**Hand-over after customer visit: freestanding dishwasher, 60 cm class**

The customer is a kitchen and appliance chain. Its buyers are households that take their appliances along when they move. They want a mid-range machine, 200,000 a year.

**Fit**
- Cabinet at most 600 mm wide and 600 mm deep, and 850 mm high to meet the neighbouring worktops. Hoses and cord may take 25 mm more behind.
- At most 60 kg; two people carry it upstairs.
- Tap thread G 3/4, drain hose 22 mm, socket 230 V, 50 Hz, 10 A.
- Their depots stock a detergent dispenser with a 193 x 75 mm cut-out. It must fit.

**Use**
- Crockery: 13 kg in the lower rack, 7 kg in the upper. Each rack pulls out at least 400 mm.
- It must not tip with both full racks out, nor with 200 N on the middle of the open door and the empty racks out.
- The door opens with one hand: 70 N at most to release it, under 20 N to move it after that. It stays where it is left. No handle may stick out.
- Opening the door stops the machine at once.
- Wash water up to 70 °C, reaching the corners of both racks. Whatever turns inside keeps 10 mm clear, also under full racks.
- Tap water is hard in most of their region.
- Users clean the filter without tools.

**Safety**
- Household appliance rules apply. Wash water must never get back to the mains: an air gap of at least 20 mm.
- A leak inside the cabinet must shut off the water even if the electronics fail.

**Maker**
A normal white-goods plant: presses, roll forming, welding, enamelling, powder coating, plastics and rubber moulding, extrusion, wire and tube work, machining, electronics assembly. Outside suppliers cover castings, glass, motors, pumps, valves, springs and fasteners.

# The design

**1. What the loads come to**
- The open door's middle lies 295 mm from its pivot: 200 N × 0.295 m = 59 Nm on the hinges.
- The front feet stand 35 mm behind the pivot, so the same push tips with 200 N × 0.33 m = 66 Nm. The open door and empty racks add an estimated 39 Nm.
- The socket gives 10 A × 230 V = 2,300 W.

**2. Tub, hinge and panel within 300 mm of the centre line**
- From the centre outward: tub wall to 267.5 mm, upright 279 to 281, hinge plate to 284, friction bush to 287.5, hinge arm to 290, washers to 293.5, screw head to 295.9. The side panel's inner face is at 298.8.
- A tub 10 mm wider on each side would leave 1.5 mm to the uprights. The plates behind the rack rollers alone need 3 mm. The tub stays 534 mm wide inside.

**3. A thin, tight tub**
- Two bent walls, a drawn floor and a drawn roof, in 0.5 mm stainless 304, are seam welded.
- A moulded tub with 3 mm walls would lose 5 mm of width and could creep under the rack tracks at 70 °C.
- Four 2 mm galvanised uprights carry the load to the feet.

**4. Staying upright**
- A cast-iron block of 460 x 68 x 44 mm, about 9.4 kg, sits at the rear of the base, 465 mm behind the front feet: 92 N × 0.465 m = 43 Nm.
- With it the cabinet holds an estimated 127 Nm against the 105 Nm of decision 1. Without it, 84 Nm would not do.
- Concrete of the same mass and footprint would be 125 mm tall. There is 110 mm under the tub.

**5. A door that stays put**
- Two springs of about 0.95 N/mm pull on 65 mm levers. Opening stretches them 82 mm further, so their pull grows as the door's weight comes to bear. At 90° they give at least 18 Nm.
- A brake alone would have to hold that: 18 Nm / 0.557 m = 32 N at the grip, over the limit. Springs alone leave up to 2.5 Nm (estimate), and the door would drift.
- So wave washers also press each arm on acetal bushes. At the stop screws, 135 N × 2 faces × 0.2 to 0.3 × 38 mm × 2 sides = 4 to 6 Nm.
- The arms are 2.5 mm S355. Their arc slots end on steel screws at 90° and run 2° past the shut position, so the latch alone sets the shut door.

**6. Power off before the door lets go**
- The keeper drives a sprung bolt down a 35° ramp, 3 mm high and so 4.3 mm long. The microswitch needs only 2 mm, and cuts the live feed to all loads first.

**7. Racks that come right out**
- The lower rack rolls 480 mm from the tub's tracks onto the open door, where two pressed beads guide its wheels from inside.
- Without an end stop, a full rack would roll off the door. A stop as low as the beads, 4 mm, would let it over from 0.28 m/s. So two stainless stops, 18.5 mm high, are welded to the inner door. They meet the front wheels at the height of their axle, 16 mm, and the rack lifts out over them.
- Each stop is a strip of 7 x 1.5 mm. Standing free, it would start to bend at 250 MPa × 2.6 mm³ / 16 mm = 41 N. So it is folded back to the door as a brace, and spot welded in front and behind. The wheel pushes close under the fold, which cuts the lever to about 2.5 mm: 260 N per stop.
- The front weld then pulls on the door with 260 N × 16 / 33 = 126 N. The 0.5 mm sheet dents at about 4π × 250 MPa × 0.5² / 4 = 196 N, and a 3 mm weld yields at about π × 3 × 0.5 × 145 MPa = 680 N.
- A full rack of 15.7 kg at 0.5 m/s carries 2 J. If the stops took it all, they would give way by 2 J / 520 N = 4 mm, too little to let the wheels over. The front axle's ends can yield sooner, at about 115 N each, and a bent axle spoils the rack's running. So before release the stops need a buffer that keeps the load below that. To be tested with 13 kg, at that speed.
- In a fixed 465 mm rail the upper rack would travel only 205 mm. So the rail itself runs 260 mm between rollers: 465 mm together.

**8. Three spray levels on a 10 A socket**
- The lower arm has 48 mm² of openings, all three arms 162 mm². Feeding all at once would take over three times the lower arm's flow, and a larger pump and fill. A motor-driven disc opens one or two of three ports instead. The pump is rated 80 W; its flow with two ports open is to be tested.
- Jets in the arm tips lean 60° outward for the rack corners.
- The arms are only 16 mm thick, for clearance. Near its tips the lower one still measures about 280 mm² inside, against 24 mm² of openings in each half.
- The heater, 1,800 W, is built into the pump. For 4 l and 55 K: 4 × 4.19 × 55 / 1.8 = 510 s, plus the time to warm tub and dishes.

**9. Hard water, and no way back**
- Water falls through an open gap in a flat tank on the tub's left wall, then sinks through 0.54 l of resin. A pocket in the tank keeps water to regenerate the resin with brine.

**10. Soil and leaks**
- A twist-out cup with 0.25 mm mesh stands in the sump. Coarse soil stays inside the mesh and drops through the cup's floor to the drain pump's inlet.
- The base is a tray. An overfill spills into a pipe whose brim is 6 mm below the tub's lip, and runs there too. A float then breaks the lead that feeds two valves, with no electronics between: the inlet valve and a second one at the tap end of the supply hose. An inlet valve alone could leak or stick open, and the water would run on.

**11. A front without a handle**
- The grip is a scoop 28 mm deep, drawn into the 0.6 mm brushed 430 skin. Touch keys lie behind a flat panel.

**Making, at 200,000 a year**
- Skin, inner door, tub floor and roof: drawn and trimmed, and all but the roof pierced; round corners, no undercuts.
- The door's sheet edges are flush but not hemmed, as a hem would hit the stiles. As trimmed they can cut, so those within reach, and the rack stops' edges, are deburred and rounded, then tried with a sharp-edge tester.
- Walls, tracks, uprights, headers, side panels, hinge arms, rack stops, wall angles: blanked and bent, one thickness each. Rails: roll formed, one section.
- Base and diverter cover in PP-GF30; sump, arms and tanks in PP; fascia, worktop frame and plinth in ABS; wheels, rollers and bushes in acetal: injection moulded with draft. Arms and tanks are shells with flat faces for hot-plate welding.
- Racks: steel wire, bent, cross-welded, phosphated and powder coated; stainless axles.
- Moulded seals: EPDM, with lips that strip from the mould.
- Bought: pumps, valves, float switch, dispenser, diverter motor, display, resin, hoses, feet, standard fasteners.

**Assembly**
1. Weld walls, floor, tracks, risers, roof and headers; add the uprights.
2. Fit the sump with its pumps, the softener, air break, rear cover and hoses.
3. Build up the base with counterweight, board and float switch; screw it on; add the feet.
4. Fit filter, salt cap, lower and top arms, rails, door gasket and racks.
5. Build the door, hang it, hook on the springs, fit the keeper.
6. Add damping mats and pads, then side panels, then worktop.

**Check against the brief**
- Cabinet 600 x 600 x 850 mm: met as drawn, with no margin. The moulded worktop frame sets width and depth, and the moulded plinth is almost as wide, so both must be drawn smaller by their tolerances. The cord reaches about 16 mm behind, of 25 allowed: met.
- Mass: about 54 kg, to be confirmed by weighing.
- G 3/4, 22 mm hose, 193 x 75 mm cut-out: met. Power 1,950 W, 8.5 A of 10 A: met.
- Rack travel 480 and 465 mm, at least 400 asked: met. Rack loads: to be tested.
- Tipping: holds by estimate, with 105 Nm under the push and 39 + 45 = 84 Nm with both full racks out, against 127 Nm; to be tested. A child on the door's outer edge would still tip it: 200 N × 0.69 m = 138 Nm. Full racks add 128 N × 0.23 m + 69 N × 0.22 m = 45 Nm. That leaves 138 + 39 + 45 − 127 = 95 Nm to hold. So two angles of 3 mm galvanised steel, 50 mm wide, come in the box with screws and plugs. Screwed to the wall, they reach 50 mm out over the worktop's rear corners and keep the back down, against 95 Nm / 0.53 m = 180 N; to be tested on common walls. For a move, the machine slides out from under them. Where nobody fits them, a child can still tip it. That stays open: the customer is to be asked whether its delivery crews can fit them. The angles are not yet in the model that follows: no release without them, for safety. The hinges then carry 200 N × 0.65 m = 130 Nm from the child alone, to be tested.
- Release about 35 to 55 N, moving about 8 to 17 N, staying put: estimates that rest on friction; to be tested.
- No protruding handle: met; the trim stands 0.3 mm proud.
- Power cut on opening: met by the keeper's travel.
- 70 °C and spray into the corners: to be tested.
- 10 mm clearance: not yet shown under a full lower rack. A lower arm 20 mm thick would stand only 9.8 mm above the pipes' elbows at rest, and a full rack, which sags, would leave it an estimated 8.5 to 9 mm. At 16 mm it is 2 mm flatter on each face: 9.8 + 2 = 11.8 mm below and at least 8.5 + 2 = 10.5 mm above. Those last 0.5 mm hang on the estimated sag, which must be worked out; if it is larger, the rack needs another axle. Its spray, and the gaps under 13 kg, are to be tested.
- Hard water: softened, to be tested. The flow uses nearly all the head available. A valve 10% over its rating would send some water into the tub unsoftened. It must give way to one of lower flow, or the softener's hoses and ports must be wider.
- Filter without tools: met, a short turn and a lift.
- Air gap, at least 20 mm: met by estimate, over 50 mm to the vent's sill and about 30 mm to the water when the full flow spills there; to be tested.
- Leak shut-off without electronics: met by the circuit. If the inlet valve itself leaks or sticks open, the valve at the tap shuts off the water. That the float trips before the tray runs over is to be tested.
- Appliance rules: to be tested. Mid-range cost: not costed.

Trade-offs I accept: the tub floor is level outside the funnel, so a little water stays; the feet's lock nuts are hard to reach.

design.py (build123d, millimetres) builds the pieces and their assembly, and ends with product, the parts list, where each made piece names the folder of its shop programs. Its other words: bodies: what moves as one, the first standing still; joins: how the copies of a body hold; joints: a tree, each at 0 in the pose drawn; after: joints that move first; holds_by: the pair that keeps a setting, or hand, or load; lifts_off: kept on by its weight, or free to be pulled out; stops: copies that meet at the end of a range; followers: pushed along until they touch; springs: their two ends; cables: drawn only; order: each copy with the way it comes from, and how far; show: about six seconds of the product at work; in_place: wound, tied or threaded where it sits; carries: the load of its use; yearly: how many are made in a year; spec: the ratings, loads, sizes and flows of such a product. Part 1 of 4:

FILE: design.py
"""Freestanding 60 cm dishwasher."""
from itertools import pairwise
from math import cos, dist, radians, sin, tan

from build123d import *

# Worktop and plinth
WIDTH, HEIGHT, TOP_H, FIELD_W, FIELD_SINK = 600, 850, 32, 534, 2
DEPTH, FIELD_D, TOP_BOARD_T, WALL = 600, 504, 15, 2.5  # depths and thicknesses
TOP_Z, TOP_LEDGE = HEIGHT - TOP_H, TOP_H - FIELD_SINK - TOP_BOARD_T
PLINTH_Z, PLINTH_H, PLINTH_TUCK = 24, 64.5, 8
PLINTH_D, PLINTH_SCREWS_X, PLINTH_SCREW_Z = 42, (-220, 0, 220), 40  # depth and fixing

# Door front; x and height
FRONT, DOOR_W, DOOR_Z, FASCIA_Z, FASCIA_H = -298, 595, 96, 717, 96
TRIM_W, TRIM_H, TRIM_R = 494, 84, 10
PANEL_W, PANEL_H, PANEL_Z, PANEL_R = 486, 77, FASCIA_Z + 2, 6
DISPLAY_W, DISPLAY_H, DISPLAY_Z = 122, 16, 772
KEY_Z, KEYS_X = 751, [19.3 * k for k in (-8, -6, -5, -3, -2, -1, 0, 1, 2, 3, 5, 6, 7, 8)]
SCOOP_W, SCOOP_Z, SCOOP_SIDE, SCOOP_RISE = 490, 675, 38, 36
DOOR_D, TRIM_D, SCOOP_D, SKIN_T = 40, 5, 28, 0.6  # depths
GRIP_W, GRIP_H = 440, 18  # finger room behind the panel

# Holes and bosses for ST4.2 and ST3.5 tapping screws and for M5
PILOT, PILOT_L, CLEAR, BOSS, SMALL_PILOT, M5, M5_CORE, M5_CLEAR = 3.3, 15, 4.5, 9, 2.7, 5, 4.2, 5.5
SHOULDER, SHOULDER_L, SHOULDER_HEAD, SHOULDER_SLOT = 7, 2.7, 11, 7.4  # the shoulder screws that panels, worktop and filter hook on

# Tub, inside sizes
TUB_T, TUB_X, TUB_FRONT, TUB_BACK, TUB_R = 0.5, 267, -250, 270, 25
FLOOR_Z, LIP_Z, TRACK_Z, ROOF_Z, LAP = 140, 160, 192, 782, 16
TRACK_X, TRACK_Y, TRACK_L, TRACK_T = 237, 5, 472, 1.2
FUNNEL, FUNNEL_R, SUMP_R, SUMP_HOLE_R = 6, 167, 146, 125
DART_X, DART_Z, DART_D = TUB_X + 6.5, ROOF_Z + 6.5, 3.5
DARTS = [(s * DART_X, z) for s in (-1, 1) for z in (180, 370, 560, 750)] + [(x, DART_Z) for x in (-200, -70, 70, 200)]
GASKET_T, GASKET_GAP, SEAL_GAP, SEAL_W, SEAL_SQUEEZE, CAP_SQUEEZE, DOOR_SQUEEZE = 2.5, 1.6, 5, 6.5, 2, 0.9, 3
PAD_T, ROOF_PAD, WALL_PAD, MAT, MAT_T = 8, (480, 420), (470, 530), (440, 150), 2

# Frame
POST_X, POST_T, POST_FOOT_Z, POST_TOP, POST_EDGE, POST_BACK = 279, 2, 30, 810, 297, 272
FIX_X, FLANGE_Z, SIDE_FIX_Z, SIDE_BACK_Z, HEADER_FIX_Z, SIDE_HOOK = 290, 245, (300, 520, 755), (270, 490, 725), 800, 6
FOOT_X, FEET_Y, FOOT_SCREWS_Y = 255, (-235, 245), (-204, 215)
HEADER_T, HEADER_TOP, TOP_FIX_X, TOP_HOOK_X, TOP_FIX_OUT, TOP_HOOK = 1, 821, 250, 215, 13, 11
HEADERS_Y = TUB_FRONT + TUB_T, POST_BACK
TOP_FIX = [(s * TOP_FIX_X, y) for s in (-1, 1) for y in (HEADERS_Y[0] - TOP_FIX_OUT, HEADERS_Y[1] + TOP_FIX_OUT)]
TOP_HOOKS, TOP_HOOK_Z = [(s * TOP_HOOK_X, TOP_FIX[0][1]) for s in (-1, 1)], HEADER_TOP - HEADER_T - 0.2 + SHOULDER_L
SIDE_T, SIDE_X, SIDE_Y, SIDE_LOW_X, SIDE_LOW_Y = 0.7, 299.5, (TUB_FRONT + POST_BACK) / 2, 286.5, 110
COVER_T, TOE_T, TOE_Y, TOE_FIX_Y, TOE_FIX_Z, REAR_FIX_Z = 0.8, 1.5, -195, -178, (65, 115), (95, 135)
BASE_Z, BASE_H, BASE_T, BASE_W, BASE_D = 20, 30, 3, 594, 526
BASE_FRONT, PAD_H = FRONT + PLINTH_D, POST_FOOT_Z - BASE_Z
WEIGHT_Y, WEIGHT_FIX_X, WEIGHT_SIZE = 230, (-150, 150), (460, 68, 44)

# Hinge and latch
PIVOT_Y, PIVOT_Z, SLOT_R, LEVER, DOOR_SWING, OVERTRAVEL = -270, LIP_Z, 38, 65, 90, 2
HINGE_X, HINGE_T, PIVOT_D, WASHER_T, WAVE_GAP, EAR_T, M6_CLEAR = 287.5, 2.5, 10, 2, 1.5, 3, 6.4
EAR_X = POST_X + POST_T + EAR_T
HINGE_SCREW = 17, 2.4, PIVOT_D, HINGE_X + HINGE_T + WASHER_T + WAVE_GAP - EAR_X, 6, 1, 11, 5
SPRING_X, SPRING_D, SPRING_WIRE, SPRING_COILS, SPRING_STRETCH = HINGE_X + HINGE_T / 2, 14, 2.1, 122, 76
ANCHOR_Y, ANCHOR_Z, EYE, EYE_R = 160, 68, 3, 4.2
LINER_T, LINER_D, LINER_X, LINER_Z, LINER_TOP = 0.5, 20, 258, 152, 772
BEAD_X, BEAD_Z, BEAD_W, BEAD_L, BEAD_H = 230.5, 460, 15, 570, 4
STILE_T, STILE_Z, STILE_H, DOOR_FIX_X = 1.5, 445, 530, 278
HINGE_FIX_Z, STILE_FIX_Z = (195, 265), (STILE_Z, 660)
KEEPER_Z, KEEPER_T, KEEPER_FIX, KEEPER_REACH, KEEPER_PLAY = 799, 1.5, [(-3, 815), (15, 815)], 18.6, 1.4
CATCH, RAMP, RIDGE, BOLT, BOLT_D, BOLT_L, BOLT_RISE = 3, 35, 1.6, 12, 14, 22, 0.8
LATCH_FIX, LATCH_SEAT, LATCH_LID_T, PLUNGER_X, SWITCH_IN, STROKE = [(-20, 4), (50, 4)], -42, 2, 21, 5, 2
BOLT_IN = LATCH_LID_T + 0.2 + BOLT_D / 2
LATCH_SPRING_D, LATCH_WIRE, LATCH_COILS, LATCH_SQUEEZE, PIVOT_HOLE = 8, 1, 15, 9, 22
FASCIA_FIX = [(s * x, z) for s in (-1, 1) for x, z in ((100, 798), (270, 798), (284, 730))]
DOSER_Z, DOSER_W, DOSER_H = 440, 193, 75  # the snap-in dispenser's standard cut-out

# Racks and rails
CENTRE_Y, RACK_Y, RACK_L, RACK_H, RIMS_Z = 15, 11, 482, 108, (55, 104)
WIRE, STOUT, TINE, WIRE_R = 4, 5, 3, 12
LOWER_X, UPPER_X, LONG_WIRES = 229, 241, 10
CROSS_Y, LOWER_AXLES_Y, UPPER_AXLES_Y = range(-161, 162, 46), (-205, -150, 150, 205), (9, 209)
LOWER_ROWS, UPPER_ROWS, TINES, TINE_PITCH = (1, 3, 4, 6), (1, 3, 6, 8), 12, 34
SET_DOWN = 0.04  # crossing wires sink into each other as they are welded
LONG_Z = (WIRE + STOUT) / 2 - SET_DOWN
WHEEL_D, WHEEL_W, WHEEL_HUB = 32, 8.5, 29
RAIL_Z, RAIL_X, RAIL_W, RAIL_T, RAIL_L, RAIL_FRONT = 560, 262, 12, 1, 465, -215
RAIL_H, STOP_L, STOP_HOLE, STOP_BARB = WHEEL_D + 2 * RAIL_T + 0.4, 14, 8, 0.8
ROLLER_D, ROLLER_L, ROLLER_PIN, RAIL_TRAVEL, LOWER_TRAVEL = 16, 19.5, 8, 260, 480
ROLLER_SCREW = 13, 2.4, ROLLER_PIN, ROLLER_L, M5, 0.8, 6, 4
ROLLERS_Y = RAIL_FRONT + ROLLER_D / 2, RAIL_FRONT + RAIL_L - RAIL_TRAVEL - ROLLER_D / 2
ROLLERS = [(y, RAIL_Z + s * (RAIL_H + ROLLER_D + 0.1) / 2) for y in ROLLERS_Y for s in (-1, 1)]
PLATE_T, PLATE_SINK, PLATE_HOLES = 3, 6, [(y - sum(ROLLERS_Y) / 2, z - RAIL_Z) for y, z in ROLLERS]
UPPER_TRAVEL = RACK_Y + UPPER_AXLES_Y[0] - WHEEL_D / 2 - RAIL_FRONT - STOP_L
RACK_STOP = 7, 18.5, 8, 1.5, 30  # width, height, feet, thickness and the brace's slope
RACK_STOP_X, RACK_STOP_Z = 244, PIVOT_Z + PIVOT_Y - (RACK_Y + LOWER_AXLES_Y[0] - WHEEL_D / 2 - LOWER_TRAVEL)
BASKET_X, BASKET_SIZE, BASKET_STEP, GRID, GRID_HOLE = 160, (112, 200, 115), 30, 8, 5

# Sump and spray system
SUMP_Y, DECK_Z, SUMP_FIX_R = -40, FLOOR_Z - FUNNEL - TUB_T - SEAL_GAP, 131.5
SUMP_FIX_ANGLES = 0, 34, 64, 100, 140, 180, 216, 252, 288, 324  # clear of risers and spigots
OVERFLOW, OVERFLOW_D, OVERFLOW_Z = (-72, 5), 28, LIP_Z - 6
WELL_Y, WELL_R, BASIN_R, SEAT_Z, WELL_Z, SCREEN_T, SCREEN_SEAT = -90, 42, 70, 65, 35, 0.5, 0.7
LOCK_R, LOCK_ANGLE, LOCK_TURN, CUP_R = 80, -20, 45, 35
PORT_R, CHAMBER_R, CHAMBER_Z, MOTOR_FIX, SENSOR_R, SHAFT = 26, 42, 78, 29, 33, 6
DIVERTER = PORT_R * cos(radians(60)), CENTRE_Y + PORT_R * sin(radians(60))
SPIGOT, HOSE, HOSE_BORE, FILL_BORE, DRAIN_HOSE = 28, 13, 10, 8, 22  # pump ports of 28, 10 x 13 hose, 22 drain hose
SLEEVE_D, SLEEVE_BORE, SLEEVE_L, SPIGOT_IN = 35, 27, 44, 20
SUCTION_Z, PRESSURE_Y, PRESSURE_Z, PUMP_X, VOLUTE_X, BEND_L = 79, 10, 98, 78, 41, 35
PUMP_D, PUMP_L, HEATER_X, HEATER_L, BEND_X = 80, 165, 62, 38, PUMP_X + 4 + VOLUTE_X
DRAIN_Z, DRAIN_X, FILL_Z, FILL_X = 50, -66, 98, -62
TUBE, TUBE_T, TUBE_R, FEED_D, FEED_HOOKS, HOOK_W = 18, 0.5, 36, 22, (4, 6), 45
BUSH, ELBOW_DROP, ELBOW_REACH, ELBOW_FIX, SOCKET, TAPER = 20, 21, 26, (17, 20), 8, 0.01
ARM_L, TOP_ARM_L, ARM_H, ARM_T, ARM_HUB, ARM_PLAY = 440, 220, 8, 1.8, 5, 0.2
ARM_DROP, HUB_BORE, BARB, BARB_W, BARB_Z = ARM_H + ARM_HUB + ARM_PLAY, BUSH + 1.2, 0.35, 5, 5
JET, NOZZLE_R, TIP_LEAN = 2, 3, 60
LEANS = {0: (40, 0), 1: (25, 0), 3: (0, 25), 5: (0, -25)}  # jets counted from the arm's tip: outward and sideways
LOWER_ARM_Z, RISER_Z, FEED_Z, TOP_FEED_Z = 183, 151, RAIL_Z - 17, ROOF_Z - 13
DOCK_Y, DOCK_SEAT, DOCK_MOUTH = 188, 24, 32

# Water intake
VALVE_X, VALVE_FIX, G34 = -165, (-22, 22), 26.44  # G 3/4 male thread
TAP_VALVE_W, TAP_VALVE_D, TAP_VALVE_H = 44, 33, 80
HOSE_X, INLET_Y, OUTLET_Y, DOSE_Y, TAP_END = -275.2, 198, 140, -10, (-95, 18, 460)
VENT_Y, VENT_Z, VENT_D, BREAK_X, BREAK_D, BREAK_Z = 125, 440, 38, -TUB_X - TUB_T - GASKET_GAP, 13, 290
BREAK_W, BREAK_TOP, BREAK_BACK = 235, 70, 85
SALT_X, SALT_Y, SALT_D, SALT_FIX_R, NECK_R, CAP_LUG = -207, -128, 54, 40, 53, 12
SOFT_W, SOFT_L, SOFT_Y, SOFT_Z, SOFT_H, SOFT_WALL_Y = 110, 276, -47, 44, 68, -42
SOFT_IN, SOFT_OUT, DOSE_IN, DOSE_RISE = (-28, 105), (28, 52), (-28, -58), 9
BED_LOW, BED_TOP, SIEVE_T, SIEVE_RIBS = -53.5, -13.5, 2, [(x, 78) for x in (-40, -13, 13, 40)]
BRINE_X, BRINE_PORT, DRAIN_OUT_X, DRAIN_OUT_Z, CUSHION_D, CUSHION_T = 30, 14, -102, 60, 34, 10
CUSHIONS = [(215, WELL_Y, POST_FOOT_Z), (-131, WELL_Y, BASE_Z + BASE_T)]

# Electrics
PCB_T, BOARD_HOLE, TOUCH_W, TOUCH_H, TOUCH_Z, TOUCH_GAP = 1.6, 3.8, 340, 52, 767, 6.5
TOUCH_FIX = [(s * x, z) for s in (-1, 1) for x, z in ((160, 15), (77, -16))]
DISPLAY_T, DISPLAY_SIZE, DISPLAY_TAIL, TAPE_T = 2.8, (DISPLAY_W + 10, DISPLAY_H + 8), (40, 18), 0.5
MAIN_W, MAIN_H, MAIN_X, MAIN_Y, MAIN_LIFT = 170, 100, 152, 125, 10
MAIN_FIX = [(sx * 80, sy * 45) for sx in (-1, 1) for sy in (-1, 1)]
MAINS_Y, SIGNAL_Y, TOUCH_PLUG_X, FUSE_PEG = -39.5, 43, TOUCH_W / 2 - 5.5, (63.2, -26)
MAINS_X = {name: 64 - 16 * i for i, name in enumerate(("cord", "door switch", "heater", "wash pump", "drain pump", "inlet valve", "brine valve", "dispenser", "diverter"))}
SIGNAL_X = {"touch board": 18, "water sensor": -2, "flow meter": -22, "flood switch": -40, "diverter cam": -56}
CASE_W, CASE_D, CASE_H, CASE_T, CASE_FIX = 208, 112, 50, 2, [(-92, 0), (92, 0)]
NOTCH_W, NOTCH_H, LOOM_CLIP = 150, 12, 11
FRAME_LOOM, DOOR_LOOM = (POST_X - LOOM_CLIP / 2, -190, PIVOT_Z - 18), (HINGE_X - LOOM_CLIP / 2, PIVOT_Y - 16, PIVOT_Z + 26)
FLOAT, FLOAT_D, FLOAT_LIFT, FLOAT_FIX, FLOAT_BOSS = (60, -165), 80, 2.5, 47, 18
GLAND, EARTH, PLUG = (150, 105), (100, 120), (20, 289, 18.5)
TAP_GLAND = -60, 114  # for the lead to the valve at the tap

CUT, KEEP, CENTRE, SIDES = Mode.SUBTRACT, Mode.INTERSECT, [(0, 0)], (-1, 1)
UP, DOWN, FORE, AFT, RIGHT, LEFT = (0, 0, 1), (0, 0, -1), (0, -1, 0), (0, 1, 0), (1, 0, 0), (-1, 0, 0)


def polar(r, count, start=0, about=(0, 0)):
    return [(about[0] + r * cos(a), about[1] + r * sin(a)) for a in (radians(start + 360 * i / count) for i in range(count))]


def outline(*corners):
    """A sketch through corners (x, y) or (x, y, radius)."""
    with BuildSketch() as sketch:
        Polygon(*[corner[:2] for corner in corners], align=None)
        for x, y, radius in (corner for corner in corners if len(corner) == 3):
            fillet(sketch.vertices().sort_by_distance((x, y, 0))[0], radius)
    return sketch.sketch


def bent(t, *path):
    """The section of a bent sheet, which lies to the left of its path; a bend is (x, y, inner radius)."""
    ways = [(Vector(b[:2]) - Vector(a[:2])).normalized() for a, b in pairwise(path)]
    near, far = [], []
    for (x, y, *bend), a, b in zip(path, ways[:1] + ways, ways + ways[-1:]):
        across, turns_left = (a + b) * t / (1 + a.dot(b)), a.cross(b).Z > 0
        near.append((x, y, *[r + t * turns_left for r in bend]))
        far.append((x - across.Y, y + across.X, *[r + t * (not turns_left) for r in bend]))
    return outline(*near, *far[::-1])


def prism(sketch, start, end, plane=Plane.XY, draft=0, mode=Mode.ADD):
    """Extrudes a sketch between two levels, narrowing by the draft."""
    faces = (plane.offset(start) * sketch).faces()
    extrude([face if end > start else -face for face in faces], abs(end - start), taper=draft, mode=mode)


def slab(width, height, start, end, at=CENTRE, r=0, **how):
    with BuildSketch() as sketch, Locations(*at):
        RectangleRounded(width, height, r) if r else Rectangle(width, height)
    prism(sketch.sketch, start, end, **how)


def posts(d, start, end, at=CENTRE, **how):
    with BuildSketch() as sketch, Locations(*at):
        Circle(d / 2)
    prism(sketch.sketch, start, end, **how)


def holes(d, start, end, at=CENTRE, **how):
    posts(d, start, end, at, mode=CUT, **how)


def pilots(mouth, floor, at):
    """Holes for tapping screws; beyond the screw's reach they step down and taper."""
    step = min(max(floor, mouth - PILOT_L), mouth + PILOT_L)
    holes(PILOT, mouth, step, at)
    if step != floor:
        holes(PILOT - 0.1, step, floor, at, draft=0.5)


def bosses(root, end, floor, at):
    posts(BOSS, root, end, at, draft=0.5)
    pilots(end, floor, at)


def turned(*corners, at=CENTRE, mode=Mode.ADD):
    """Revolves a half section (r, z) at each place."""
    solid = revolve(Plane.XZ * outline(*corners), Axis.Z, mode=Mode.PRIVATE)
    with Locations(*at):
        add(solid, mode=mode)


def route(points, r):
    with BuildLine() as line:
        FilletPolyline(*points, radius=r) if len(points) > 2 else Line(*points)
    return line.wire()


def rod(path, d, wall=0):
    """Wire, tube or hose along a path."""
    with BuildPart() as part:
        with BuildSketch(Plane(path @ 0, z_dir=path % 0)):
            Circle(d / 2)
            if wall:
                Circle(d / 2 - wall, mode=CUT)
        sweep(path=path)
    return part.part


def ring(outside, bore, length):
    with BuildPart() as part:
        posts(outside, 0, length)
        holes(bore, 0, length)
    return part.part


def spokes(reach, width, count):
    """A star of ribs, one of which points along -x."""
    with BuildSketch() as star, PolarLocations(0, count):
        Rectangle(reach, width, align=(Align.MAX, Align.CENTER))
    return star.sketch


def handed(part, side):
    return part if side > 0 else part.mirror(Plane.YZ)


def aim(point, way):
    """A place whose z axis points the given way."""
    return Location(Plane(point, z_dir=way))


SUMP_FIX = [polar(SUMP_FIX_R, 1, angle, (0, SUMP_Y))[0] for angle in SUMP_FIX_ANGLES]
SALT_FIX = polar(SALT_FIX_R, 3, about=(SALT_X, SALT_Y))
LOCKS = polar(LOCK_R, 2, LOCK_ANGLE, (0, WELL_Y))
PORTS = polar(PORT_R, 3, -120)  # lower arm, top sprayer, middle arm


# Worktop and plinth

def make_worktop_frame():
    with BuildPart() as frame:
        slab(WIDTH, DEPTH, 0, TOP_H, r=5, draft=1.5)
        fillet(frame.faces().sort_by(Axis.Z)[-1].edges(), 2.5)
        slab(WIDTH - 2 * WALL, DEPTH - 2 * WALL, 0, TOP_H - WALL, r=WALL, draft=1.5, mode=CUT)
        slab(FIELD_W + 2 * WALL, FIELD_D + 2 * WALL, TOP_H - WALL, TOP_LEDGE - WALL, r=3.5, draft=1)
        slab(FIELD_W, FIELD_D, TOP_H, TOP_LEDGE, r=1, draft=1, mode=CUT)
        slab(FIELD_W - 30, FIELD_D - 30, TOP_LEDGE, TOP_LEDGE - WALL, r=10, draft=1, mode=CUT)
        bosses(TOP_H - WALL, HEADER_TOP - TOP_Z, TOP_H - WALL, TOP_FIX)
        bosses(TOP_H - WALL, TOP_HOOK_Z - TOP_Z, TOP_H - WALL, TOP_HOOKS)
    return frame.part


def make_worktop_board():
    with BuildPart() as board:
        slab(FIELD_W - 2, FIELD_D - 2, 0, TOP_BOARD_T)
    return board.part


def plinth_form(inset):
    """The plinth's outside, or its hollow; x, height, and z forward from its back."""
    half, top, front = WIDTH / 2 - inset, PLINTH_H - inset, PLINTH_D - inset
    with BuildPart() as form:
        with BuildSketch() as face:
            with BuildLine():
                for s in SIDES:
                    TangentArc((s * half, top), (s * (half - 7), inset), tangent=(0, -1))
                Line((-half, top), (half, top))
                Line((7 - half, inset), (half - 7, inset))
            make_face()
            fillet(face.vertices().group_by(Axis.Y)[0], 14 - inset)
            fillet(face.vertices().group_by(Axis.Y)[-1], 6 - inset)
        prism(face.sketch, 0, PLINTH_D + 1, draft=0.5)
        with BuildSketch() as side:
            radius = PLINTH_H ** 2 / (2 * PLINTH_TUCK)
            with Locations((PLINTH_H, PLINTH_D - radius)):
                Circle(front - PLINTH_D + radius)
        prism(side.sketch, -WIDTH, WIDTH, Plane.YZ, mode=KEEP)
        fillet(form.faces().sort_by(Axis.Z)[-1].edges(), 4 - inset)
    return form.part


def make_plinth():
    fix = [(x, PLINTH_SCREW_Z - PLINTH_Z) for x in PLINTH_SCREWS_X]
    with BuildPart() as plinth:
        add(plinth_form(0))
        add(plinth_form(WALL), mode=CUT)
        bosses(PLINTH_D - PLINTH_TUCK + 1.5, 0, PLINTH_D - PLINTH_TUCK - 2, fix)
    return plinth.part

# Side panels, base and frame

def make_side_panel():
    """The outer face lies on x = 0; either end may be the front."""
    half, low, fix = POST_BACK - SIDE_Y + SIDE_T, BASE_Z - SIDE_T, FIX_X - SIDE_X
    with BuildPart() as panel:
        prism(bent(SIDE_T, (-22, low), (0, low, 1), (0, TOP_Z, 1), (-16, TOP_Z)), 2.5 - half, half - 2.5, Plane.XZ)
        prism(bent(SIDE_T, (-17, -half), (0, -half, 1), (0, half, 1), (-17, half)), FLANGE_Z, ROOF_Z - 6)
        r = SHOULDER_SLOT / 2
        hook = outline((-r, -r, 3), (r, -r, 3), (r, SIDE_HOOK + r, 3), (-10, SIDE_HOOK + r), (-10, SIDE_HOOK - r), (-r, SIDE_HOOK - r, 1))
        for z in SIDE_FIX_Z:  # it hooks up on the shoulder screws in front, and is screwed tight at the back
            prism(Pos(fix, z) * hook, -DEPTH, DEPTH, Plane.XZ, mode=CUT)
        holes(CLEAR, -DEPTH, DEPTH, [(fix, z) for z in SIDE_BACK_Z], plane=Plane.XZ)
        holes(CLEAR, low, BASE_Z, [(SIDE_LOW_X - SIDE_X, s * SIDE_LOW_Y) for s in SIDES])
    return panel.part

def make_base():
    middle, foot_pads = [(0, BASE_FRONT + BASE_D / 2)], [(s * FOOT_X, (a + b) / 2) for s in SIDES for a, b in zip(FEET_Y, FOOT_SCREWS_Y)]
    weight, case = [(x, WEIGHT_Y) for x in WEIGHT_FIX_X], [(MAIN_X + x, MAIN_Y + y) for x, y in CASE_FIX]
    round_pads, sides = weight + case + [CUSHIONS[0][:2]], [(sx * SIDE_LOW_X, SIDE_Y + sy * SIDE_LOW_Y) for sx in SIDES for sy in SIDES]
    with BuildPart() as base:
        slab(BASE_W, BASE_D, BASE_H, 0, middle, r=9, draft=0.5)
        fillet(base.faces().sort_by(Axis.Z)[0].edges(), 4)
        slab(BASE_W - 2 * BASE_T, BASE_D - 2 * BASE_T, BASE_H, BASE_T, middle, r=6, draft=0.5, mode=CUT)
        slab(44, 60, BASE_T, PAD_H, foot_pads, r=8, draft=5)
        slab(38, 54, 0, PAD_H - BASE_T, foot_pads, r=5, draft=5, mode=CUT)
        posts(50, BASE_T, PAD_H, round_pads, draft=5)
        holes(44, 0, PAD_H - BASE_T, round_pads, draft=5)
        slab(2.4, 300, BASE_T, PAD_H - 1, [(x, 20) for x in (-60, 0, 260)], draft=1)
        slab(90, 2.6, BASE_T, SOFT_Z - BASE_Z, [(SALT_X, 70)], draft=0.5)  # carries the softener
        for x, y, z in CUSHIONS:
            with Locations((x, y, z - BASE_Z)):
                add(ring(CUSHION_D + 4, CUSHION_D - 0.6, 3))
        posts(BOSS, BASE_T, 16, sides, draft=0.5)
        holes(PILOT, 0, 14, sides)
        bosses(BASE_T, FLOAT_BOSS, BASE_T, [(FLOAT[0] + FLOAT_FIX, FLOAT[1])])
        holes(9, 0, PAD_H, [(s * FOOT_X, y) for s in SIDES for y in FEET_Y])
        holes(CLEAR, 0, PAD_H, case + [(s * FOOT_X, y) for s in SIDES for y in FOOT_SCREWS_Y])
        holes(M5_CLEAR, 0, PAD_H, weight)
        slab(CLEAR + 0.5, 9, BASE_H, PLINTH_SCREW_Z - BASE_Z - 3, [(x, BASE_FRONT) for x in PLINTH_SCREWS_X], draft=1, mode=CUT)
    return base.part


def upright_foot(y0, y1, end):
    """The inward foot of an upright, with the holes of the levelling foot and the base's screw."""
    web = POST_X + POST_T
    prism(bent(POST_T, (FOOT_X - 20, POST_FOOT_Z), (web, POST_FOOT_Z, POST_T), (web, POST_FOOT_Z + 10)), -y0, -y1, Plane.XZ)
    holes(9, 0, BASE_Z + BASE_H, [(FOOT_X, FEET_Y[end])])
    holes(PILOT, 0, BASE_Z + BASE_H, [(FOOT_X, FOOT_SCREWS_Y[end])])


def make_front_upright(side):
    face, low, toe = HEADERS_Y[0], POST_FOOT_Z + 10, FEET_Y[0] - 12
    with BuildPart() as upright:
        prism(outline((toe, low), (-150, low, 4), (-150, 175, 20), (-205, FLANGE_Z, 20), (-205, POST_TOP, 4), (face + 7, POST_TOP),
                      (face + 7, PIVOT_Z + 10, 4), (PIVOT_Y - 10, PIVOT_Z + 10, 9), (PIVOT_Y - 10, PIVOT_Z - 10, 8), (-245, 139, 10),
                      (-196, 139, 5), (-196, 118, 10), (-215, 85, 10), (toe, 70, 10)), POST_X, POST_X + POST_T, Plane.YZ)
        prism(bent(POST_T, (POST_X, face + 10), (POST_X, face, POST_T), (POST_EDGE, face)), FLANGE_Z, POST_TOP)
        upright_foot(toe, -180, 0)
        holes(PILOT, 0, DEPTH, [(FIX_X, z) for z in (*SIDE_FIX_Z, HEADER_FIX_Z)], plane=Plane.XZ)
        holes(M6_CLEAR, POST_X, POST_EDGE, [(PIVOT_Y, PIVOT_Z), (PIVOT_Y + SLOT_R, PIVOT_Z)], plane=Plane.YZ)
        holes(CLEAR, POST_X, POST_EDGE, [(TOE_FIX_Y, z) for z in TOE_FIX_Z], plane=Plane.YZ)
    return handed(upright.part, side)


def spring_eye(root, half):
    """A tongue that narrows from its root to the hole for a spring's hook, which lies on the origin."""
    neck = root / 5
    with BuildSketch() as eye:
        add(outline((0, -EYE_R), (neck, -EYE_R), (root, -half), (root, half), (neck, EYE_R), (0, EYE_R)))
        Circle(EYE_R)
        Circle(EYE / 2, mode=CUT)
    return eye.sketch


def make_rear_upright(side):
    low, edge, ear, root = POST_FOOT_Z + 10, POST_BACK - 8, SPRING_X - POST_T / 2, ANCHOR_Y + 14
    with BuildPart() as upright:
        prism(outline((200, low), (edge, low), (edge, POST_TOP), (225, POST_TOP, 4), (225, 125, 20), (200, 90, 10)), POST_X, POST_X + POST_T, Plane.YZ)
        prism(bent(POST_T, (POST_X, 202), (POST_X, root + 20, POST_T), (ear, root + 4, POST_T), (ear, root)), ANCHOR_Z - 11, ANCHOR_Z + 11)
        prism(Pos(ANCHOR_Y, ANCHOR_Z) * spring_eye(root - ANCHOR_Y, 11), ear, ear + POST_T, Plane.YZ)
        prism(bent(POST_T, (POST_EDGE, POST_BACK), (POST_X, POST_BACK, POST_T), (POST_X, edge - 2)), BASE_Z + BASE_H + 2, POST_TOP)
        upright_foot(200, edge, 1)
        holes(PILOT, -DEPTH, 0, [(FIX_X, z) for z in (*SIDE_BACK_Z, *REAR_FIX_Z, HEADER_FIX_Z)], plane=Plane.XZ)
    return handed(upright.part, side)


def make_header():
    """Z section across the tub's top, front and rear alike; the web's inner face lies on y = 0."""
    low, half = ROOF_Z + TUB_T, POST_EDGE - 1
    with BuildPart() as header:
        prism(bent(HEADER_T, (22, low + HEADER_T), (0, low + HEADER_T, 1), (0, HEADER_TOP, 1), (-22, HEADER_TOP)), -half, half, Plane.YZ)
        slab(40, 50, low, low + 3, [(s * (TUB_X + 14), 0) for s in SIDES], mode=CUT)
        slab(40, 50, TOP_Z - 6, HEADER_TOP, [(s * (POST_X + 20), 0) for s in SIDES], mode=CUT)
        slab(TOP_HOOK + SHOULDER_SLOT, SHOULDER_SLOT, TOP_Z, HEADER_TOP, [(x + TOP_HOOK / 2, -TOP_FIX_OUT) for x, _ in TOP_HOOKS], r=3, mode=CUT)
        holes(SHOULDER_HEAD + 1, TOP_Z, HEADER_TOP, [(x + TOP_HOOK, -TOP_FIX_OUT) for x, _ in TOP_HOOKS])  # keyholes for the worktop
        holes(CLEAR, TOP_Z, HEADER_TOP, [(s * TOP_FIX_X, -TOP_FIX_OUT) for s in SIDES])
        slab(40, 7, 0, 2, [(7, KEEPER_Z + 1.7)], r=0.8, plane=Plane.XZ, mode=CUT)
        holes(CLEAR, 0, 2, [(s * FIX_X, HEADER_FIX_Z) for s in SIDES], plane=Plane.XZ)
        holes(DART_D, 0, 2, [dart for dart in DARTS if dart[1] == DART_Z], plane=Plane.XZ)
        holes(SMALL_PILOT, 0, 2, KEEPER_FIX, plane=Plane.XZ)
    return header.part


def make_toe_plate():
    with BuildPart() as plate:
        prism(bent(TOE_T, (-POST_X, 27), (-POST_X, 0, TOE_T), (POST_X, 0, TOE_T), (POST_X, 27)), 48, FLOOR_Z - 7)
        holes(PILOT, -WIDTH, WIDTH, [(TOE_FIX_Y - TOE_Y, z) for z in TOE_FIX_Z], plane=Plane.YZ)
    return plate.part


def make_rear_cover():
    """In x and height."""
    low, top, notch = BASE_Z + BASE_H + 1, FLOOR_Z + 12, POST_X - 2
    with BuildPart() as cover:
        prism(outline((-notch, low, 3), (notch, low, 3), (notch, 82, 3), (POST_EDGE, 82, 3), (POST_EDGE, top, 3),
                      (DRAIN_OUT_X + 13, top, 3), (DRAIN_OUT_X + 13, 74, 12), (DRAIN_OUT_X - 13, 74, 12), (DRAIN_OUT_X - 13, top, 3),
                      (-POST_EDGE, top, 3), (-POST_EDGE, 82, 3), (-notch, 82, 3)), 0, COVER_T)
        holes(CLEAR, 0, COVER_T, [(s * FIX_X, z) for s in SIDES for z in REAR_FIX_Z] + [(VALVE_X + x, FILL_Z) for x in VALVE_FIX] + [EARTH])
        holes(27.5, 0, COVER_T, [(VALVE_X, FILL_Z)])
        holes(16.2, 0, COVER_T, [GLAND, TAP_GLAND])  # M16 cable glands
    return cover.part


def make_counterweight():
    length, depth, height = WEIGHT_SIZE
    with BuildPart() as weight:
        slab(length, depth, 0, height, r=10, draft=3)
        fillet(weight.faces().sort_by(Axis.Z)[-1].edges(), 4)
        for d, deep in ((M5, 12), (M5_CORE, 16)):
            holes(d, 0, deep, [(x, 0) for x in WEIGHT_FIX_X])
    return weight.part


def make_pad(width, height, thickness=PAD_T):
    with BuildPart() as pad:
        slab(width, height, 0, thickness, r=10)
    return pad.part


# Tub

def make_tub_wall(side):
    """One side and half the back, with the gasket's flange in front."""
    leg = TUB_FRONT + 16
    with BuildPart() as wall:
        prism(bent(TUB_T, (0, TUB_BACK), (TUB_X, TUB_BACK, TUB_R), (TUB_X, TUB_FRONT, 1), (POST_EDGE, TUB_FRONT)), LIP_Z + 0.5, ROOF_Z + 3)
        slab(2 * TUB_X + 5, DEPTH, ROOF_Z - 6, HEIGHT, mode=CUT)
        slab(WIDTH, DEPTH, 0, TRACK_Z + 4, [(0, leg + DEPTH / 2)], mode=CUT)
        slab(40, 10, 0, FLANGE_Z, [(POST_X + 19, TUB_FRONT)], mode=CUT)
        holes(CLEAR, 0, DEPTH, [(FIX_X, z) for z in SIDE_FIX_Z], plane=Plane.XZ)
        holes(DART_D, 0, DEPTH, [dart for dart in DARTS if dart[0] == DART_X], plane=Plane.XZ)
        holes(M5_CLEAR, 0, WIDTH, ROLLERS, plane=Plane.YZ)
        if side < 0:
            holes(VENT_D, 0, WIDTH, [(VENT_Y, VENT_Z)], plane=Plane.YZ)
    return handed(wall.part, side)


def make_track():
    """The lower rack's ledge, the same for both sides: a hemmed lip guides the wheels, and the deep flange is welded to the floor's side."""
    side, top, hem = TUB_X + TUB_T, TRACK_Z + 7, TRACK_X - 2 * TRACK_T
    with BuildPart() as track:
        with BuildSketch() as section:
            with Locations((hem, top)):
                Circle(2 * TRACK_T)
                Circle(TRACK_T, mode=CUT)
                Rectangle(10, 10, align=(Align.CENTER, Align.MAX), mode=CUT)
            add(bent(TRACK_T, (side, FLOOR_Z + 10), (side, TRACK_Z, TRACK_T), (TRACK_X, TRACK_Z, TRACK_T), (TRACK_X, top)))
            add(bent(TRACK_T, (hem - 2 * TRACK_T, top), (hem - 2 * TRACK_T, top - 5)))
        prism(section.sketch, -TRACK_L / 2, TRACK_L / 2, Plane.XZ)
    return track.part


def tub_plan(grow, front):
    """The outline of floor and roof, which lap over the walls."""
    x, back, r = TUB_X + TUB_T + grow, TUB_BACK + TUB_T + grow, TUB_R + TUB_T + grow
    return outline((-x, front - grow, 14 + grow), (x, front - grow, 14 + grow), (x, back, r), (-x, back, r))


def floor_form(grow):
    """The solid that the floor is drawn over."""
    level = FLOOR_Z - grow
    with BuildPart() as form:
        prism(tub_plan(grow, PIVOT_Y), level, TRACK_Z + 40)
        fillet(form.faces().sort_by(Axis.Z)[0].edges(), 9 + grow)
        turned((0, level - FUNNEL), (SUMP_R + 3, level - FUNNEL, 15), (FUNNEL_R - 3, level, 15), (FUNNEL_R, level),
               (FUNNEL_R, level + 1), (0, level + 1), at=[(0, SUMP_Y)])
    return form.part


def salt_opening():
    """A round hole with two notches for the salt cap's lugs."""
    x, y = CAP_LUG / 2 + 1, SALT_D / 2 + 5
    with BuildSketch() as opening:
        Circle(SALT_D / 2)
        RectangleRounded(2 * x, 2 * y, 1)
    return opening.sketch


def make_tub_floor():
    with BuildPart() as floor:
        add(floor_form(TUB_T))
        add(floor_form(0), mode=CUT)
        lip = TUB_FRONT + 2.5
        prism(outline((-DEPTH, 0), (DEPTH, 0), (DEPTH, TRACK_Z + 4 + LAP), (lip, TRACK_Z + 4 + LAP), (lip, LIP_Z), (-DEPTH, LIP_Z)),
              -WIDTH, WIDTH, Plane.YZ, mode=KEEP)
        holes(2 * SUMP_HOLE_R, 0, LIP_Z, [(0, SUMP_Y)])
        holes(CLEAR, 0, LIP_Z, SUMP_FIX + SALT_FIX)
        prism(Pos(SALT_X, SALT_Y) * salt_opening(), 0, LIP_Z, mode=CUT)
    return floor.part


def roof_form(grow):
    """The solid that the roof is drawn over."""
    with BuildPart() as form:
        prism(tub_plan(grow, TUB_FRONT - 40), ROOF_Z - 40, ROOF_Z + grow)
        fillet(form.faces().sort_by(Axis.Z)[-1].edges(), 5 + grow)
    return form.part


def make_tub_roof():
    with BuildPart() as roof:
        add(roof_form(TUB_T))
        add(roof_form(0), mode=CUT)
        slab(WIDTH, DEPTH, ROOF_Z - 6 - LAP, HEIGHT, [(0, TUB_FRONT + 1.6 + DEPTH / 2)], mode=KEEP)
    return roof.part


def gasket_corner():
    """Fills the corner between wall, floor, inner door and lower seal, and leads the water from behind the lip into the tub."""
    side, top, gap, pan = TUB_X + TUB_T, LIP_Z + 8, TUB_FRONT - FRONT - DOOR_D, TUB_FRONT - FRONT - DOOR_D - LINER_D
    with BuildPart() as corner:
        prism(outline((side, 5), (LINER_X + 1.5, 5), (LINER_X - 3.5, pan + 1), (LINER_X - 4.5, pan - 1.4), (LINER_X - 7.9, pan - 1.4),
                      (LINER_X - 7.9, pan - 6), (side, pan - 6)), -top, -FLOOR_Z, Plane.XZ)
        prism(outline((0, FLOOR_Z), (side, FLOOR_Z, 9), (side, LIP_Z + 0.5), (TUB_X, LIP_Z + 0.5), (TUB_X, top), (0, top)), -LINER_D, gap, mode=KEEP)
        slab(11, top - LIP_Z - 2, 0, gap + 0.3, [(side + 0.5, (top + LIP_Z + 2) / 2)])
    return corner.part


def gasket_plug():
    """Stops the notch that wall, roof and header leave in a top corner; its tongue lies inside the corner, against the spray."""
    press, leg = 0.2, 10
    x, top = TUB_X + press, ROOF_Z + press
    with BuildPart() as plug:
        slab(8.5 + 2 * press, 9.5 + 2 * press, 1, -1.6 - press, [(TUB_X - 1.75, ROOF_Z - 1.25)])
        prism(outline((x - leg, top - 2), (x - 2, top - leg), (x, top - leg), (x, top, 5), (x - leg, top)), 1, -5)
    return plug.part


def make_door_gasket():
    """In x and height, z forward from the flange: a lip on a foot, with darts that snap through the flange. The lip is drawn free."""
    tip = TUB_FRONT - FRONT - DOOR_D + DOOR_SQUEEZE
    lip = outline((0.5, 0), (11, 0), (11, 2), (6.5, 2), (-1.6, tip), (-2.5, tip - 0.9), (4.7, 2), (0.5, 2))
    path = route([(TUB_X, LIP_Z + 3), (TUB_X, ROOF_Z), (-TUB_X, ROOF_Z), (-TUB_X, LIP_Z + 3)], 6)
    with BuildPart() as gasket:
        sweep(Plane.XZ.shift_origin((TUB_X, 0, 0)).offset(-LIP_Z - 3) * lip, path)
        add([handed(corner, s) for corner in (gasket_corner(), gasket_plug()) for s in SIDES])
        neck = DART_D / 2
        turned((0, 1), (neck, 1), (neck, -TUB_T), (neck + 0.6, -TUB_T), (1, -5), (0, -5), at=DARTS)
    return gasket.part


def make_roller_plate():
    """Stiffens the wall behind the rollers."""
    x, y = max(PLATE_HOLES)
    with BuildPart() as plate:
        slab(2 * x + 20, 2 * y + 20, 0, PLATE_T, r=6)
        holes(M5, 0, PLATE_T, PLATE_HOLES)
        holes(PLATE_SINK, 0, 1, PLATE_HOLES, draft=45)  # clears the thread's run-out
    return plate.part


# Door skin; the door's flat pieces are drawn in x and height, with z forward from the door's face

def skin_form():
    """The solid that the skin is drawn round, scoop and all."""
    top = FASCIA_Z + 60
    with BuildPart() as form:
        slab(DOOR_W, top, -DOOR_D - 10, 0, [(0, top / 2 + 20)])
        fillet(form.faces().sort_by(Axis.Z)[-1].edges().filter_by(Axis.Y), 4.5)
        for depth, side, rise, r in ((0, 0, 0, 9), (SCOOP_D, SCOOP_SIDE, SCOOP_RISE, 14)):
            with BuildSketch(Plane.XY.offset(-depth)), Locations((0, SCOOP_Z + rise)):
                RectangleRounded(SCOOP_W - 2 * side, 200, r, align=(Align.CENTER, Align.MIN))
        loft(mode=CUT)
        scoop = form.edges().filter_by(lambda e: abs(e.center().X) < SCOOP_W / 2 + 1 and SCOOP_Z - 1 < e.center().Y < top)
        fillet(scoop.filter_by(Plane.XY).group_by(Axis.Z)[0], 10)
        scoop = form.edges().filter_by(lambda e: abs(e.center().X) < SCOOP_W / 2 + 1 and SCOOP_Z - 1 < e.center().Y < top)
        fillet(scoop.filter_by(Plane.XY).group_by(Axis.Z)[-1], 3.5)
    return form.part


def skin_shell():
    with BuildPart() as shell:
        add(skin_form())
        ends = shell.faces().sort_by(Axis.Y)
        offset(amount=-SKIN_T, openings=[shell.faces().sort_by(Axis.Z)[0], ends[0], ends[-1]])
    return shell.part


def make_door_skin():
    edge, tab = FASCIA_Z - 0.5, GRIP_W / 2 - 0.5
    with BuildPart() as skin:
        add(skin_shell())
        prism(outline((-WIDTH, DOOR_Z), (WIDTH, DOOR_Z), (WIDTH, edge), (tab, edge), (tab, edge + GRIP_H, 3), (-tab, edge + GRIP_H, 3),
                      (-tab, edge), (-WIDTH, edge)), -DOOR_D, 1, mode=KEEP)
        holes(PIVOT_HOLE, -WIDTH, WIDTH, [(PIVOT_Z, FRONT - PIVOT_Y)], plane=Plane.YZ)  # for the pivot screws
    return skin.part


# Inner door and hinges

def liner_form(grow):
    """The solid that the inner door is drawn over: a rim, a raised pan, and two beads that guide the lower rack's wheels."""
    rim, slope = -DOOR_D + LINER_T - grow, 14
    spread = grow * tan(radians(45 - slope / 2))
    with BuildPart() as form:
        slab(WIDTH + 40, HEIGHT, rim, 0, [(0, HEIGHT / 2 + 20)])
        slab(2 * (LINER_X + spread), LINER_TOP - 60 + 2 * spread, rim, rim - LINER_D, [(0, LINER_TOP / 2 + 30)], r=25 + spread, draft=slope)
        fillet(form.faces().sort_by(Axis.Z)[0].edges(), 3 + grow)
        fillet(form.faces().filter_by(Axis.Z).sort_by(Axis.Z)[1].inner_wires()[0].edges(), 3.5 - grow)
        more = 2 * grow * tan(radians(22.5))
        slab(BEAD_W + more, BEAD_L + more, rim - LINER_D, rim - LINER_D - BEAD_H, [(s * BEAD_X, BEAD_Z) for s in SIDES], r=7 + more / 2, draft=45)
        crests, pan = form.faces().filter_by(Axis.Z).group_by(Axis.Z)[:2]
        roots = [edge for wire in pan[0].inner_wires() for edge in wire.edges()]
        fillet(crests.edges(), 2 + grow)
        fillet(roots, 2.5 - grow)
    return form.part

def make_inner_door():
    half, top, hinge = DOOR_W / 2 - SKIN_T - 0.4, FASCIA_Z + FASCIA_H - 1, POST_X - 2
    right = [(LINER_X + 4, LINER_Z), (LINER_X + 4, LIP_Z + 1), (hinge, LIP_Z + 1), (hinge, PIVOT_Z + 15), (half, PIVOT_Z + 15), (half, top, 3)]
    with BuildPart() as liner:
        add(liner_form(LINER_T))
        add(liner_form(0), mode=CUT)
        prism(outline(*right, *[(-x, *rest) for x, *rest in right[::-1]]), 0, -100, mode=KEEP)
        holes(CLEAR, 0, -100, FASCIA_FIX + [(x, KEEPER_Z + z) for x, z in LATCH_FIX] + [(s * DOOR_FIX_X, z) for s in SIDES for z in STILE_FIX_Z])
        holes(M5_CLEAR, 0, -100, [(s * DOOR_FIX_X, z) for s in SIDES for z in HINGE_FIX_Z])
        slab(42, 7, 0, -100, [(7, KEEPER_Z + KEEPER_T / 2)], r=1, mode=CUT)
        slab(DOSER_W, DOSER_H, 0, -100, [(0, DOSER_Z)], r=5, mode=CUT)
    return liner.part

def make_lower_seal():
    """Is bonded over the inner door's bottom edge, and its blade lies on the tub's floor; x is the length."""
    reach = LINER_Z - FLOOR_Z + 0.5
    with BuildPart() as seal:
        prism(outline((0, 7), (0, 0), (-LINER_T, 0), (-LINER_T, 7), (-2.5, 7), (-2.5, -2), (-2, -4), (-1.5, -reach), (0, -reach), (0.2, -3), (1, -1), (1, 7)),
              8 - LINER_X, LINER_X - 8, Plane.YZ)
    return seal.part


def make_rack_stop():
    """Meets the lower rack's front wheel, under whose curve the front foot lies; y runs into the tub and z up the shut door."""
    width, height, foot, t, slope = RACK_STOP
    fold = height + (1 + t) * (tan(radians(45 + slope / 2)) - 1)  # where face and brace would meet in a sharp corner
    end = (fold - t) / tan(radians(slope))
    with BuildPart() as stop:
        prism(bent(t, (t, -foot), (t, 0, 1), (fold, 0, 1), (t, end, 1), (t, end + foot)), -width / 2, width / 2, Plane.YZ)
    return stop.part


def make_door_stile():
    """An angle along z, the same for both sides; its heel lies on the origin."""
    fix = DOOR_FIX_X - DOOR_W / 2 + SKIN_T
    with BuildPart() as stile:
        prism(bent(STILE_T, (0, -22), (0, 0, STILE_T), (fix - 8, 0)), -STILE_H / 2, STILE_H / 2)
        holes(M5_CLEAR, 0, 2, [(fix, s * (z - STILE_Z)) for s in SIDES for z in HINGE_FIX_Z], plane=Plane.XZ)
        holes(PILOT, 0, 2, {(fix, s * (z - STILE_Z)) for s in SIDES for z in STILE_FIX_Z}, plane=Plane.XZ)
    return stile.part


def make_hinge_arm(side):
    """The origin lies on the pivot axis. The arc slot is both stop and brake, and runs on past the shut door; the rear leg takes the spring."""
    face, top, outside = FRONT + DOOR_D - LINER_T - STILE_T - PIVOT_Y, HINGE_FIX_Z[1] - PIVOT_Z + 12, HINGE_X + HINGE_T
    root = SLOT_R + 12
    with BuildPart() as arm:
        with BuildSketch(Plane.YZ.offset(HINGE_X)):
            add(outline((-24, top, 5), (face - 7, top), (face - 7, 12, 6), (root, 12), (root, -12), (SLOT_R + 8, -SLOT_R - 8, 32), (-18, -SLOT_R - 16, 12), (-24, 0, 50)))
            add(Pos(LEVER, 0) * spring_eye(root - LEVER, 12))
            SlotArc(Edge.make_circle(SLOT_R, start_angle=-DOOR_SWING, end_angle=OVERTRAVEL), PIVOT_D + 0.2, mode=CUT)
            Circle(PIVOT_D / 2 + 0.1, mode=CUT)
        extrude(amount=HINGE_T)
        prism(bent(HINGE_T, (outside, face - 9), (outside, face, HINGE_T), (DOOR_FIX_X - 8, face)), HINGE_FIX_Z[0] - PIVOT_Z - 12, top)
        holes(M5, -20, 0, [(DOOR_FIX_X, z - PIVOT_Z) for z in HINGE_FIX_Z], plane=Plane.XZ)
    return handed(arm.part, side)


def make_hinge_plate():
    """Doubles the upright's ear between pivot and stop; the hinge screws clamp it there."""
    with BuildPart() as plate:
        with BuildSketch():
            SlotCenterToCenter(SLOT_R, 24)
        extrude(amount=EAR_T)
        holes(M6_CLEAR, 0, EAR_T, [(s * SLOT_R / 2, 0) for s in SIDES])
    return plate.part


def shoulder_screw(head, height, shoulder, length, thread, pitch, thread_length, socket):
    """The shoulder's face lies on z = 0."""
    with BuildPart() as screw:
        turned((0, -thread_length), (thread / 2 - 0.5, -thread_length), (thread / 2, 0.5 - thread_length), (thread / 2, 0), (shoulder / 2, 0),
               (shoulder / 2, length), (head / 2, length), (head / 2, length + height, 0.8), (0, length + height))
        with BuildSketch(Plane.XY.offset(length + height)):
            RegularPolygon(socket / 2, 6, major_radius=False)
        extrude(amount=-3, mode=CUT)
    return screw.part


def make_hinge_screw():
    return shoulder_screw(*HINGE_SCREW)


def make_friction_bush():
    with BuildPart() as bush:
        posts(18, 0, HINGE_X - EAR_X, draft=1)
        holes(PIVOT_D + 0.3, 0, 10)
    return bush.part


def make_door_spring():
    return ring(SPRING_D, SPRING_D - 2 * SPRING_WIRE, dist(*spring_ends(1)))


def spring_ends(side):
    bears = (EYE - SPRING_WIRE) / 2 - 0.15  # each hook lies on the far side of its eye
    return (side * SPRING_X, PIVOT_Y + LEVER + bears, PIVOT_Z), (side * SPRING_X, ANCHOR_Y - bears, ANCHOR_Z)


# Fascia and controls

def window(width, height, low, r):
    """A rectangle with round upper corners."""
    return outline((-width / 2, low), (width / 2, low), (width / 2, low + height, r), (-width / 2, low + height, r))


def make_fascia():
    """The origin lies in the middle of its lower front edge."""
    depth, middle, plate = DOOR_D - LINER_T, [(0, FASCIA_H / 2)], -TRIM_D - WALL
    with BuildPart() as fascia:
        slab(DOOR_W + 0.4, FASCIA_H, -depth, 0, middle, r=1.5, draft=0.5)
        fillet(fascia.faces().sort_by(Axis.Z)[-1].edges(), 1)
        slab(DOOR_W - 2 * WALL, FASCIA_H - 2 * WALL, -depth, -WALL, middle, r=1, draft=0.5, mode=CUT)
        prism(window(TRIM_W + 2 * WALL, TRIM_H + WALL - 1, 1, TRIM_R + WALL), -WALL, plate, draft=1)
        prism(window(TRIM_W + 0.6, TRIM_H + 5.3, -5, TRIM_R + 0.3), 0, -TRIM_D, draft=1, mode=CUT)
        prism(window(GRIP_W + 2 * WALL, GRIP_H + WALL - 0.5, 1, 5), plate, -SCOOP_D - 1, draft=0.5)
        prism(window(GRIP_W + 0.4, GRIP_H + 5.4, -5, 3), -depth, plate, draft=0.5, mode=CUT)
        bosses(-WALL, -depth, -WALL - 2, [(x, z - FASCIA_Z) for x, z in FASCIA_FIX if abs(x) > TRIM_W / 2])
        bosses(plate, -depth, plate, [(x, z - FASCIA_Z) for x, z in FASCIA_FIX if abs(x) < TRIM_W / 2])
        board = [(x, TOUCH_Z - FASCIA_Z + z) for x, z in TOUCH_FIX]
        posts(7, plate, plate - TOUCH_GAP, board, draft=0.5)
        holes(SMALL_PILOT, 0, -depth, board)
        slab(12, 8.5, -TRIM_D, -TRIM_D - 0.6, [(0, TRIM_H - 4.2)], r=1, mode=CUT)  # room for the gates of trim and panel
        holes(13, -TRIM_D, plate, [(x, KEY_Z - FASCIA_Z) for x in KEYS_X], draft=1)
        slab(DISPLAY_W, DISPLAY_H, -TRIM_D, plate, [(0, DISPLAY_Z - FASCIA_Z)], r=1, draft=1, mode=CUT)
    return fascia.part


def make_trim():
    """The bright frame, bevelled down to the panel; its back lies on z = 0."""
    low = PANEL_Z - FASCIA_Z
    with BuildPart() as trim:
        prism(window(TRIM_W, TRIM_H - 0.2, 0.2, TRIM_R), 0, TRIM_D + 0.3, draft=1)
        prism(window(PANEL_W + 0.4, PANEL_H + 0.4, low - 0.2, PANEL_R + 0.2), 0, WALL, draft=1, mode=CUT)
        for z, side, top in ((WALL, 0.15, 0.15), (TRIM_D + 0.3, 3.2, 4.2)):
            with BuildSketch(Plane.XY.offset(z)):
                add(window(PANEL_W + 2 * side, PANEL_H + top + 0.15 + (z > WALL) * 0.2, low - 0.15 - (z > WALL) * 0.2, PANEL_R + side))
        loft(mode=CUT)
    return trim.part


def make_touch_panel():
    with BuildPart() as panel:
        prism(window(PANEL_W, PANEL_H, 0, PANEL_R), 0, WALL, draft=1)
        slab(DISPLAY_W, DISPLAY_H, 0, WALL, [(0, DISPLAY_Z - PANEL_Z)], r=0.5, mode=CUT)
        slab(DISPLAY_W + 5, DISPLAY_H + 5, 0, 1, [(0, DISPLAY_Z - PANEL_Z)], r=2, mode=CUT)
    return panel.part


def make_display_lens():
    with BuildPart() as lens:
        slab(DISPLAY_W + 4.6, DISPLAY_H + 4.6, 0, 1, r=2)
        slab(DISPLAY_W - 0.3, DISPLAY_H - 0.3, 1, WALL, r=0.5)
    return lens.part


def make_display_tape():
    """Adhesive foam, which lets fascia and glass grow apart."""
    with BuildPart() as tape:
        slab(*DISPLAY_SIZE, 0, TAPE_T, r=1)
        slab(DISPLAY_W, DISPLAY_H, 0, TAPE_T, r=1, mode=CUT)
    return tape.part


def circuit_board(width, height, fix):
    with BuildPart() as board:
        slab(width, height, 0, PCB_T)
        holes(BOARD_HOLE, 0, PCB_T, fix)
    return board.part


def make_touch_board():
    return circuit_board(TOUCH_W, TOUCH_H, TOUCH_FIX)


# Latch, in x, height above the keeper's underside, and z forward from the inner door

def make_latch_housing():
    seat, wall, middle = LATCH_LID_T, 2.2, KEEPER_T / 2
    top = CATCH + BOLT_RISE + 0.1
    pockets = [(BOLT + 0.5, top - LATCH_SEAT, (0, (top + LATCH_SEAT) / 2), BOLT_D + 0.4),  # bolt and spring
               (28, KEEPER_T + 2 * KEEPER_PLAY, (0, middle), KEEPER_REACH + 0.2 - seat),  # keeper; its floor stops the door
               (28.4, 10.4, (PLUNGER_X + 6, middle), SWITCH_IN + 16.2 - seat),  # switch
               (10, 12, (PLUNGER_X + 14, -8), 8)]  # its leads
    with BuildPart() as housing:
        slab(84, 18, seat, seat + wall, [(15, 1)], r=4)
        bosses(seat + wall, seat + 14, seat, LATCH_FIX)
        for width, height, at, depth in pockets[:3]:
            slab(width + 2 * wall, height + 2 * wall, seat, seat + depth + wall, [at], r=wall, draft=0.5)
        for width, height, at, depth in pockets:
            slab(width, height, seat, seat + depth, [at], draft=0.5, mode=CUT)
    return housing.part
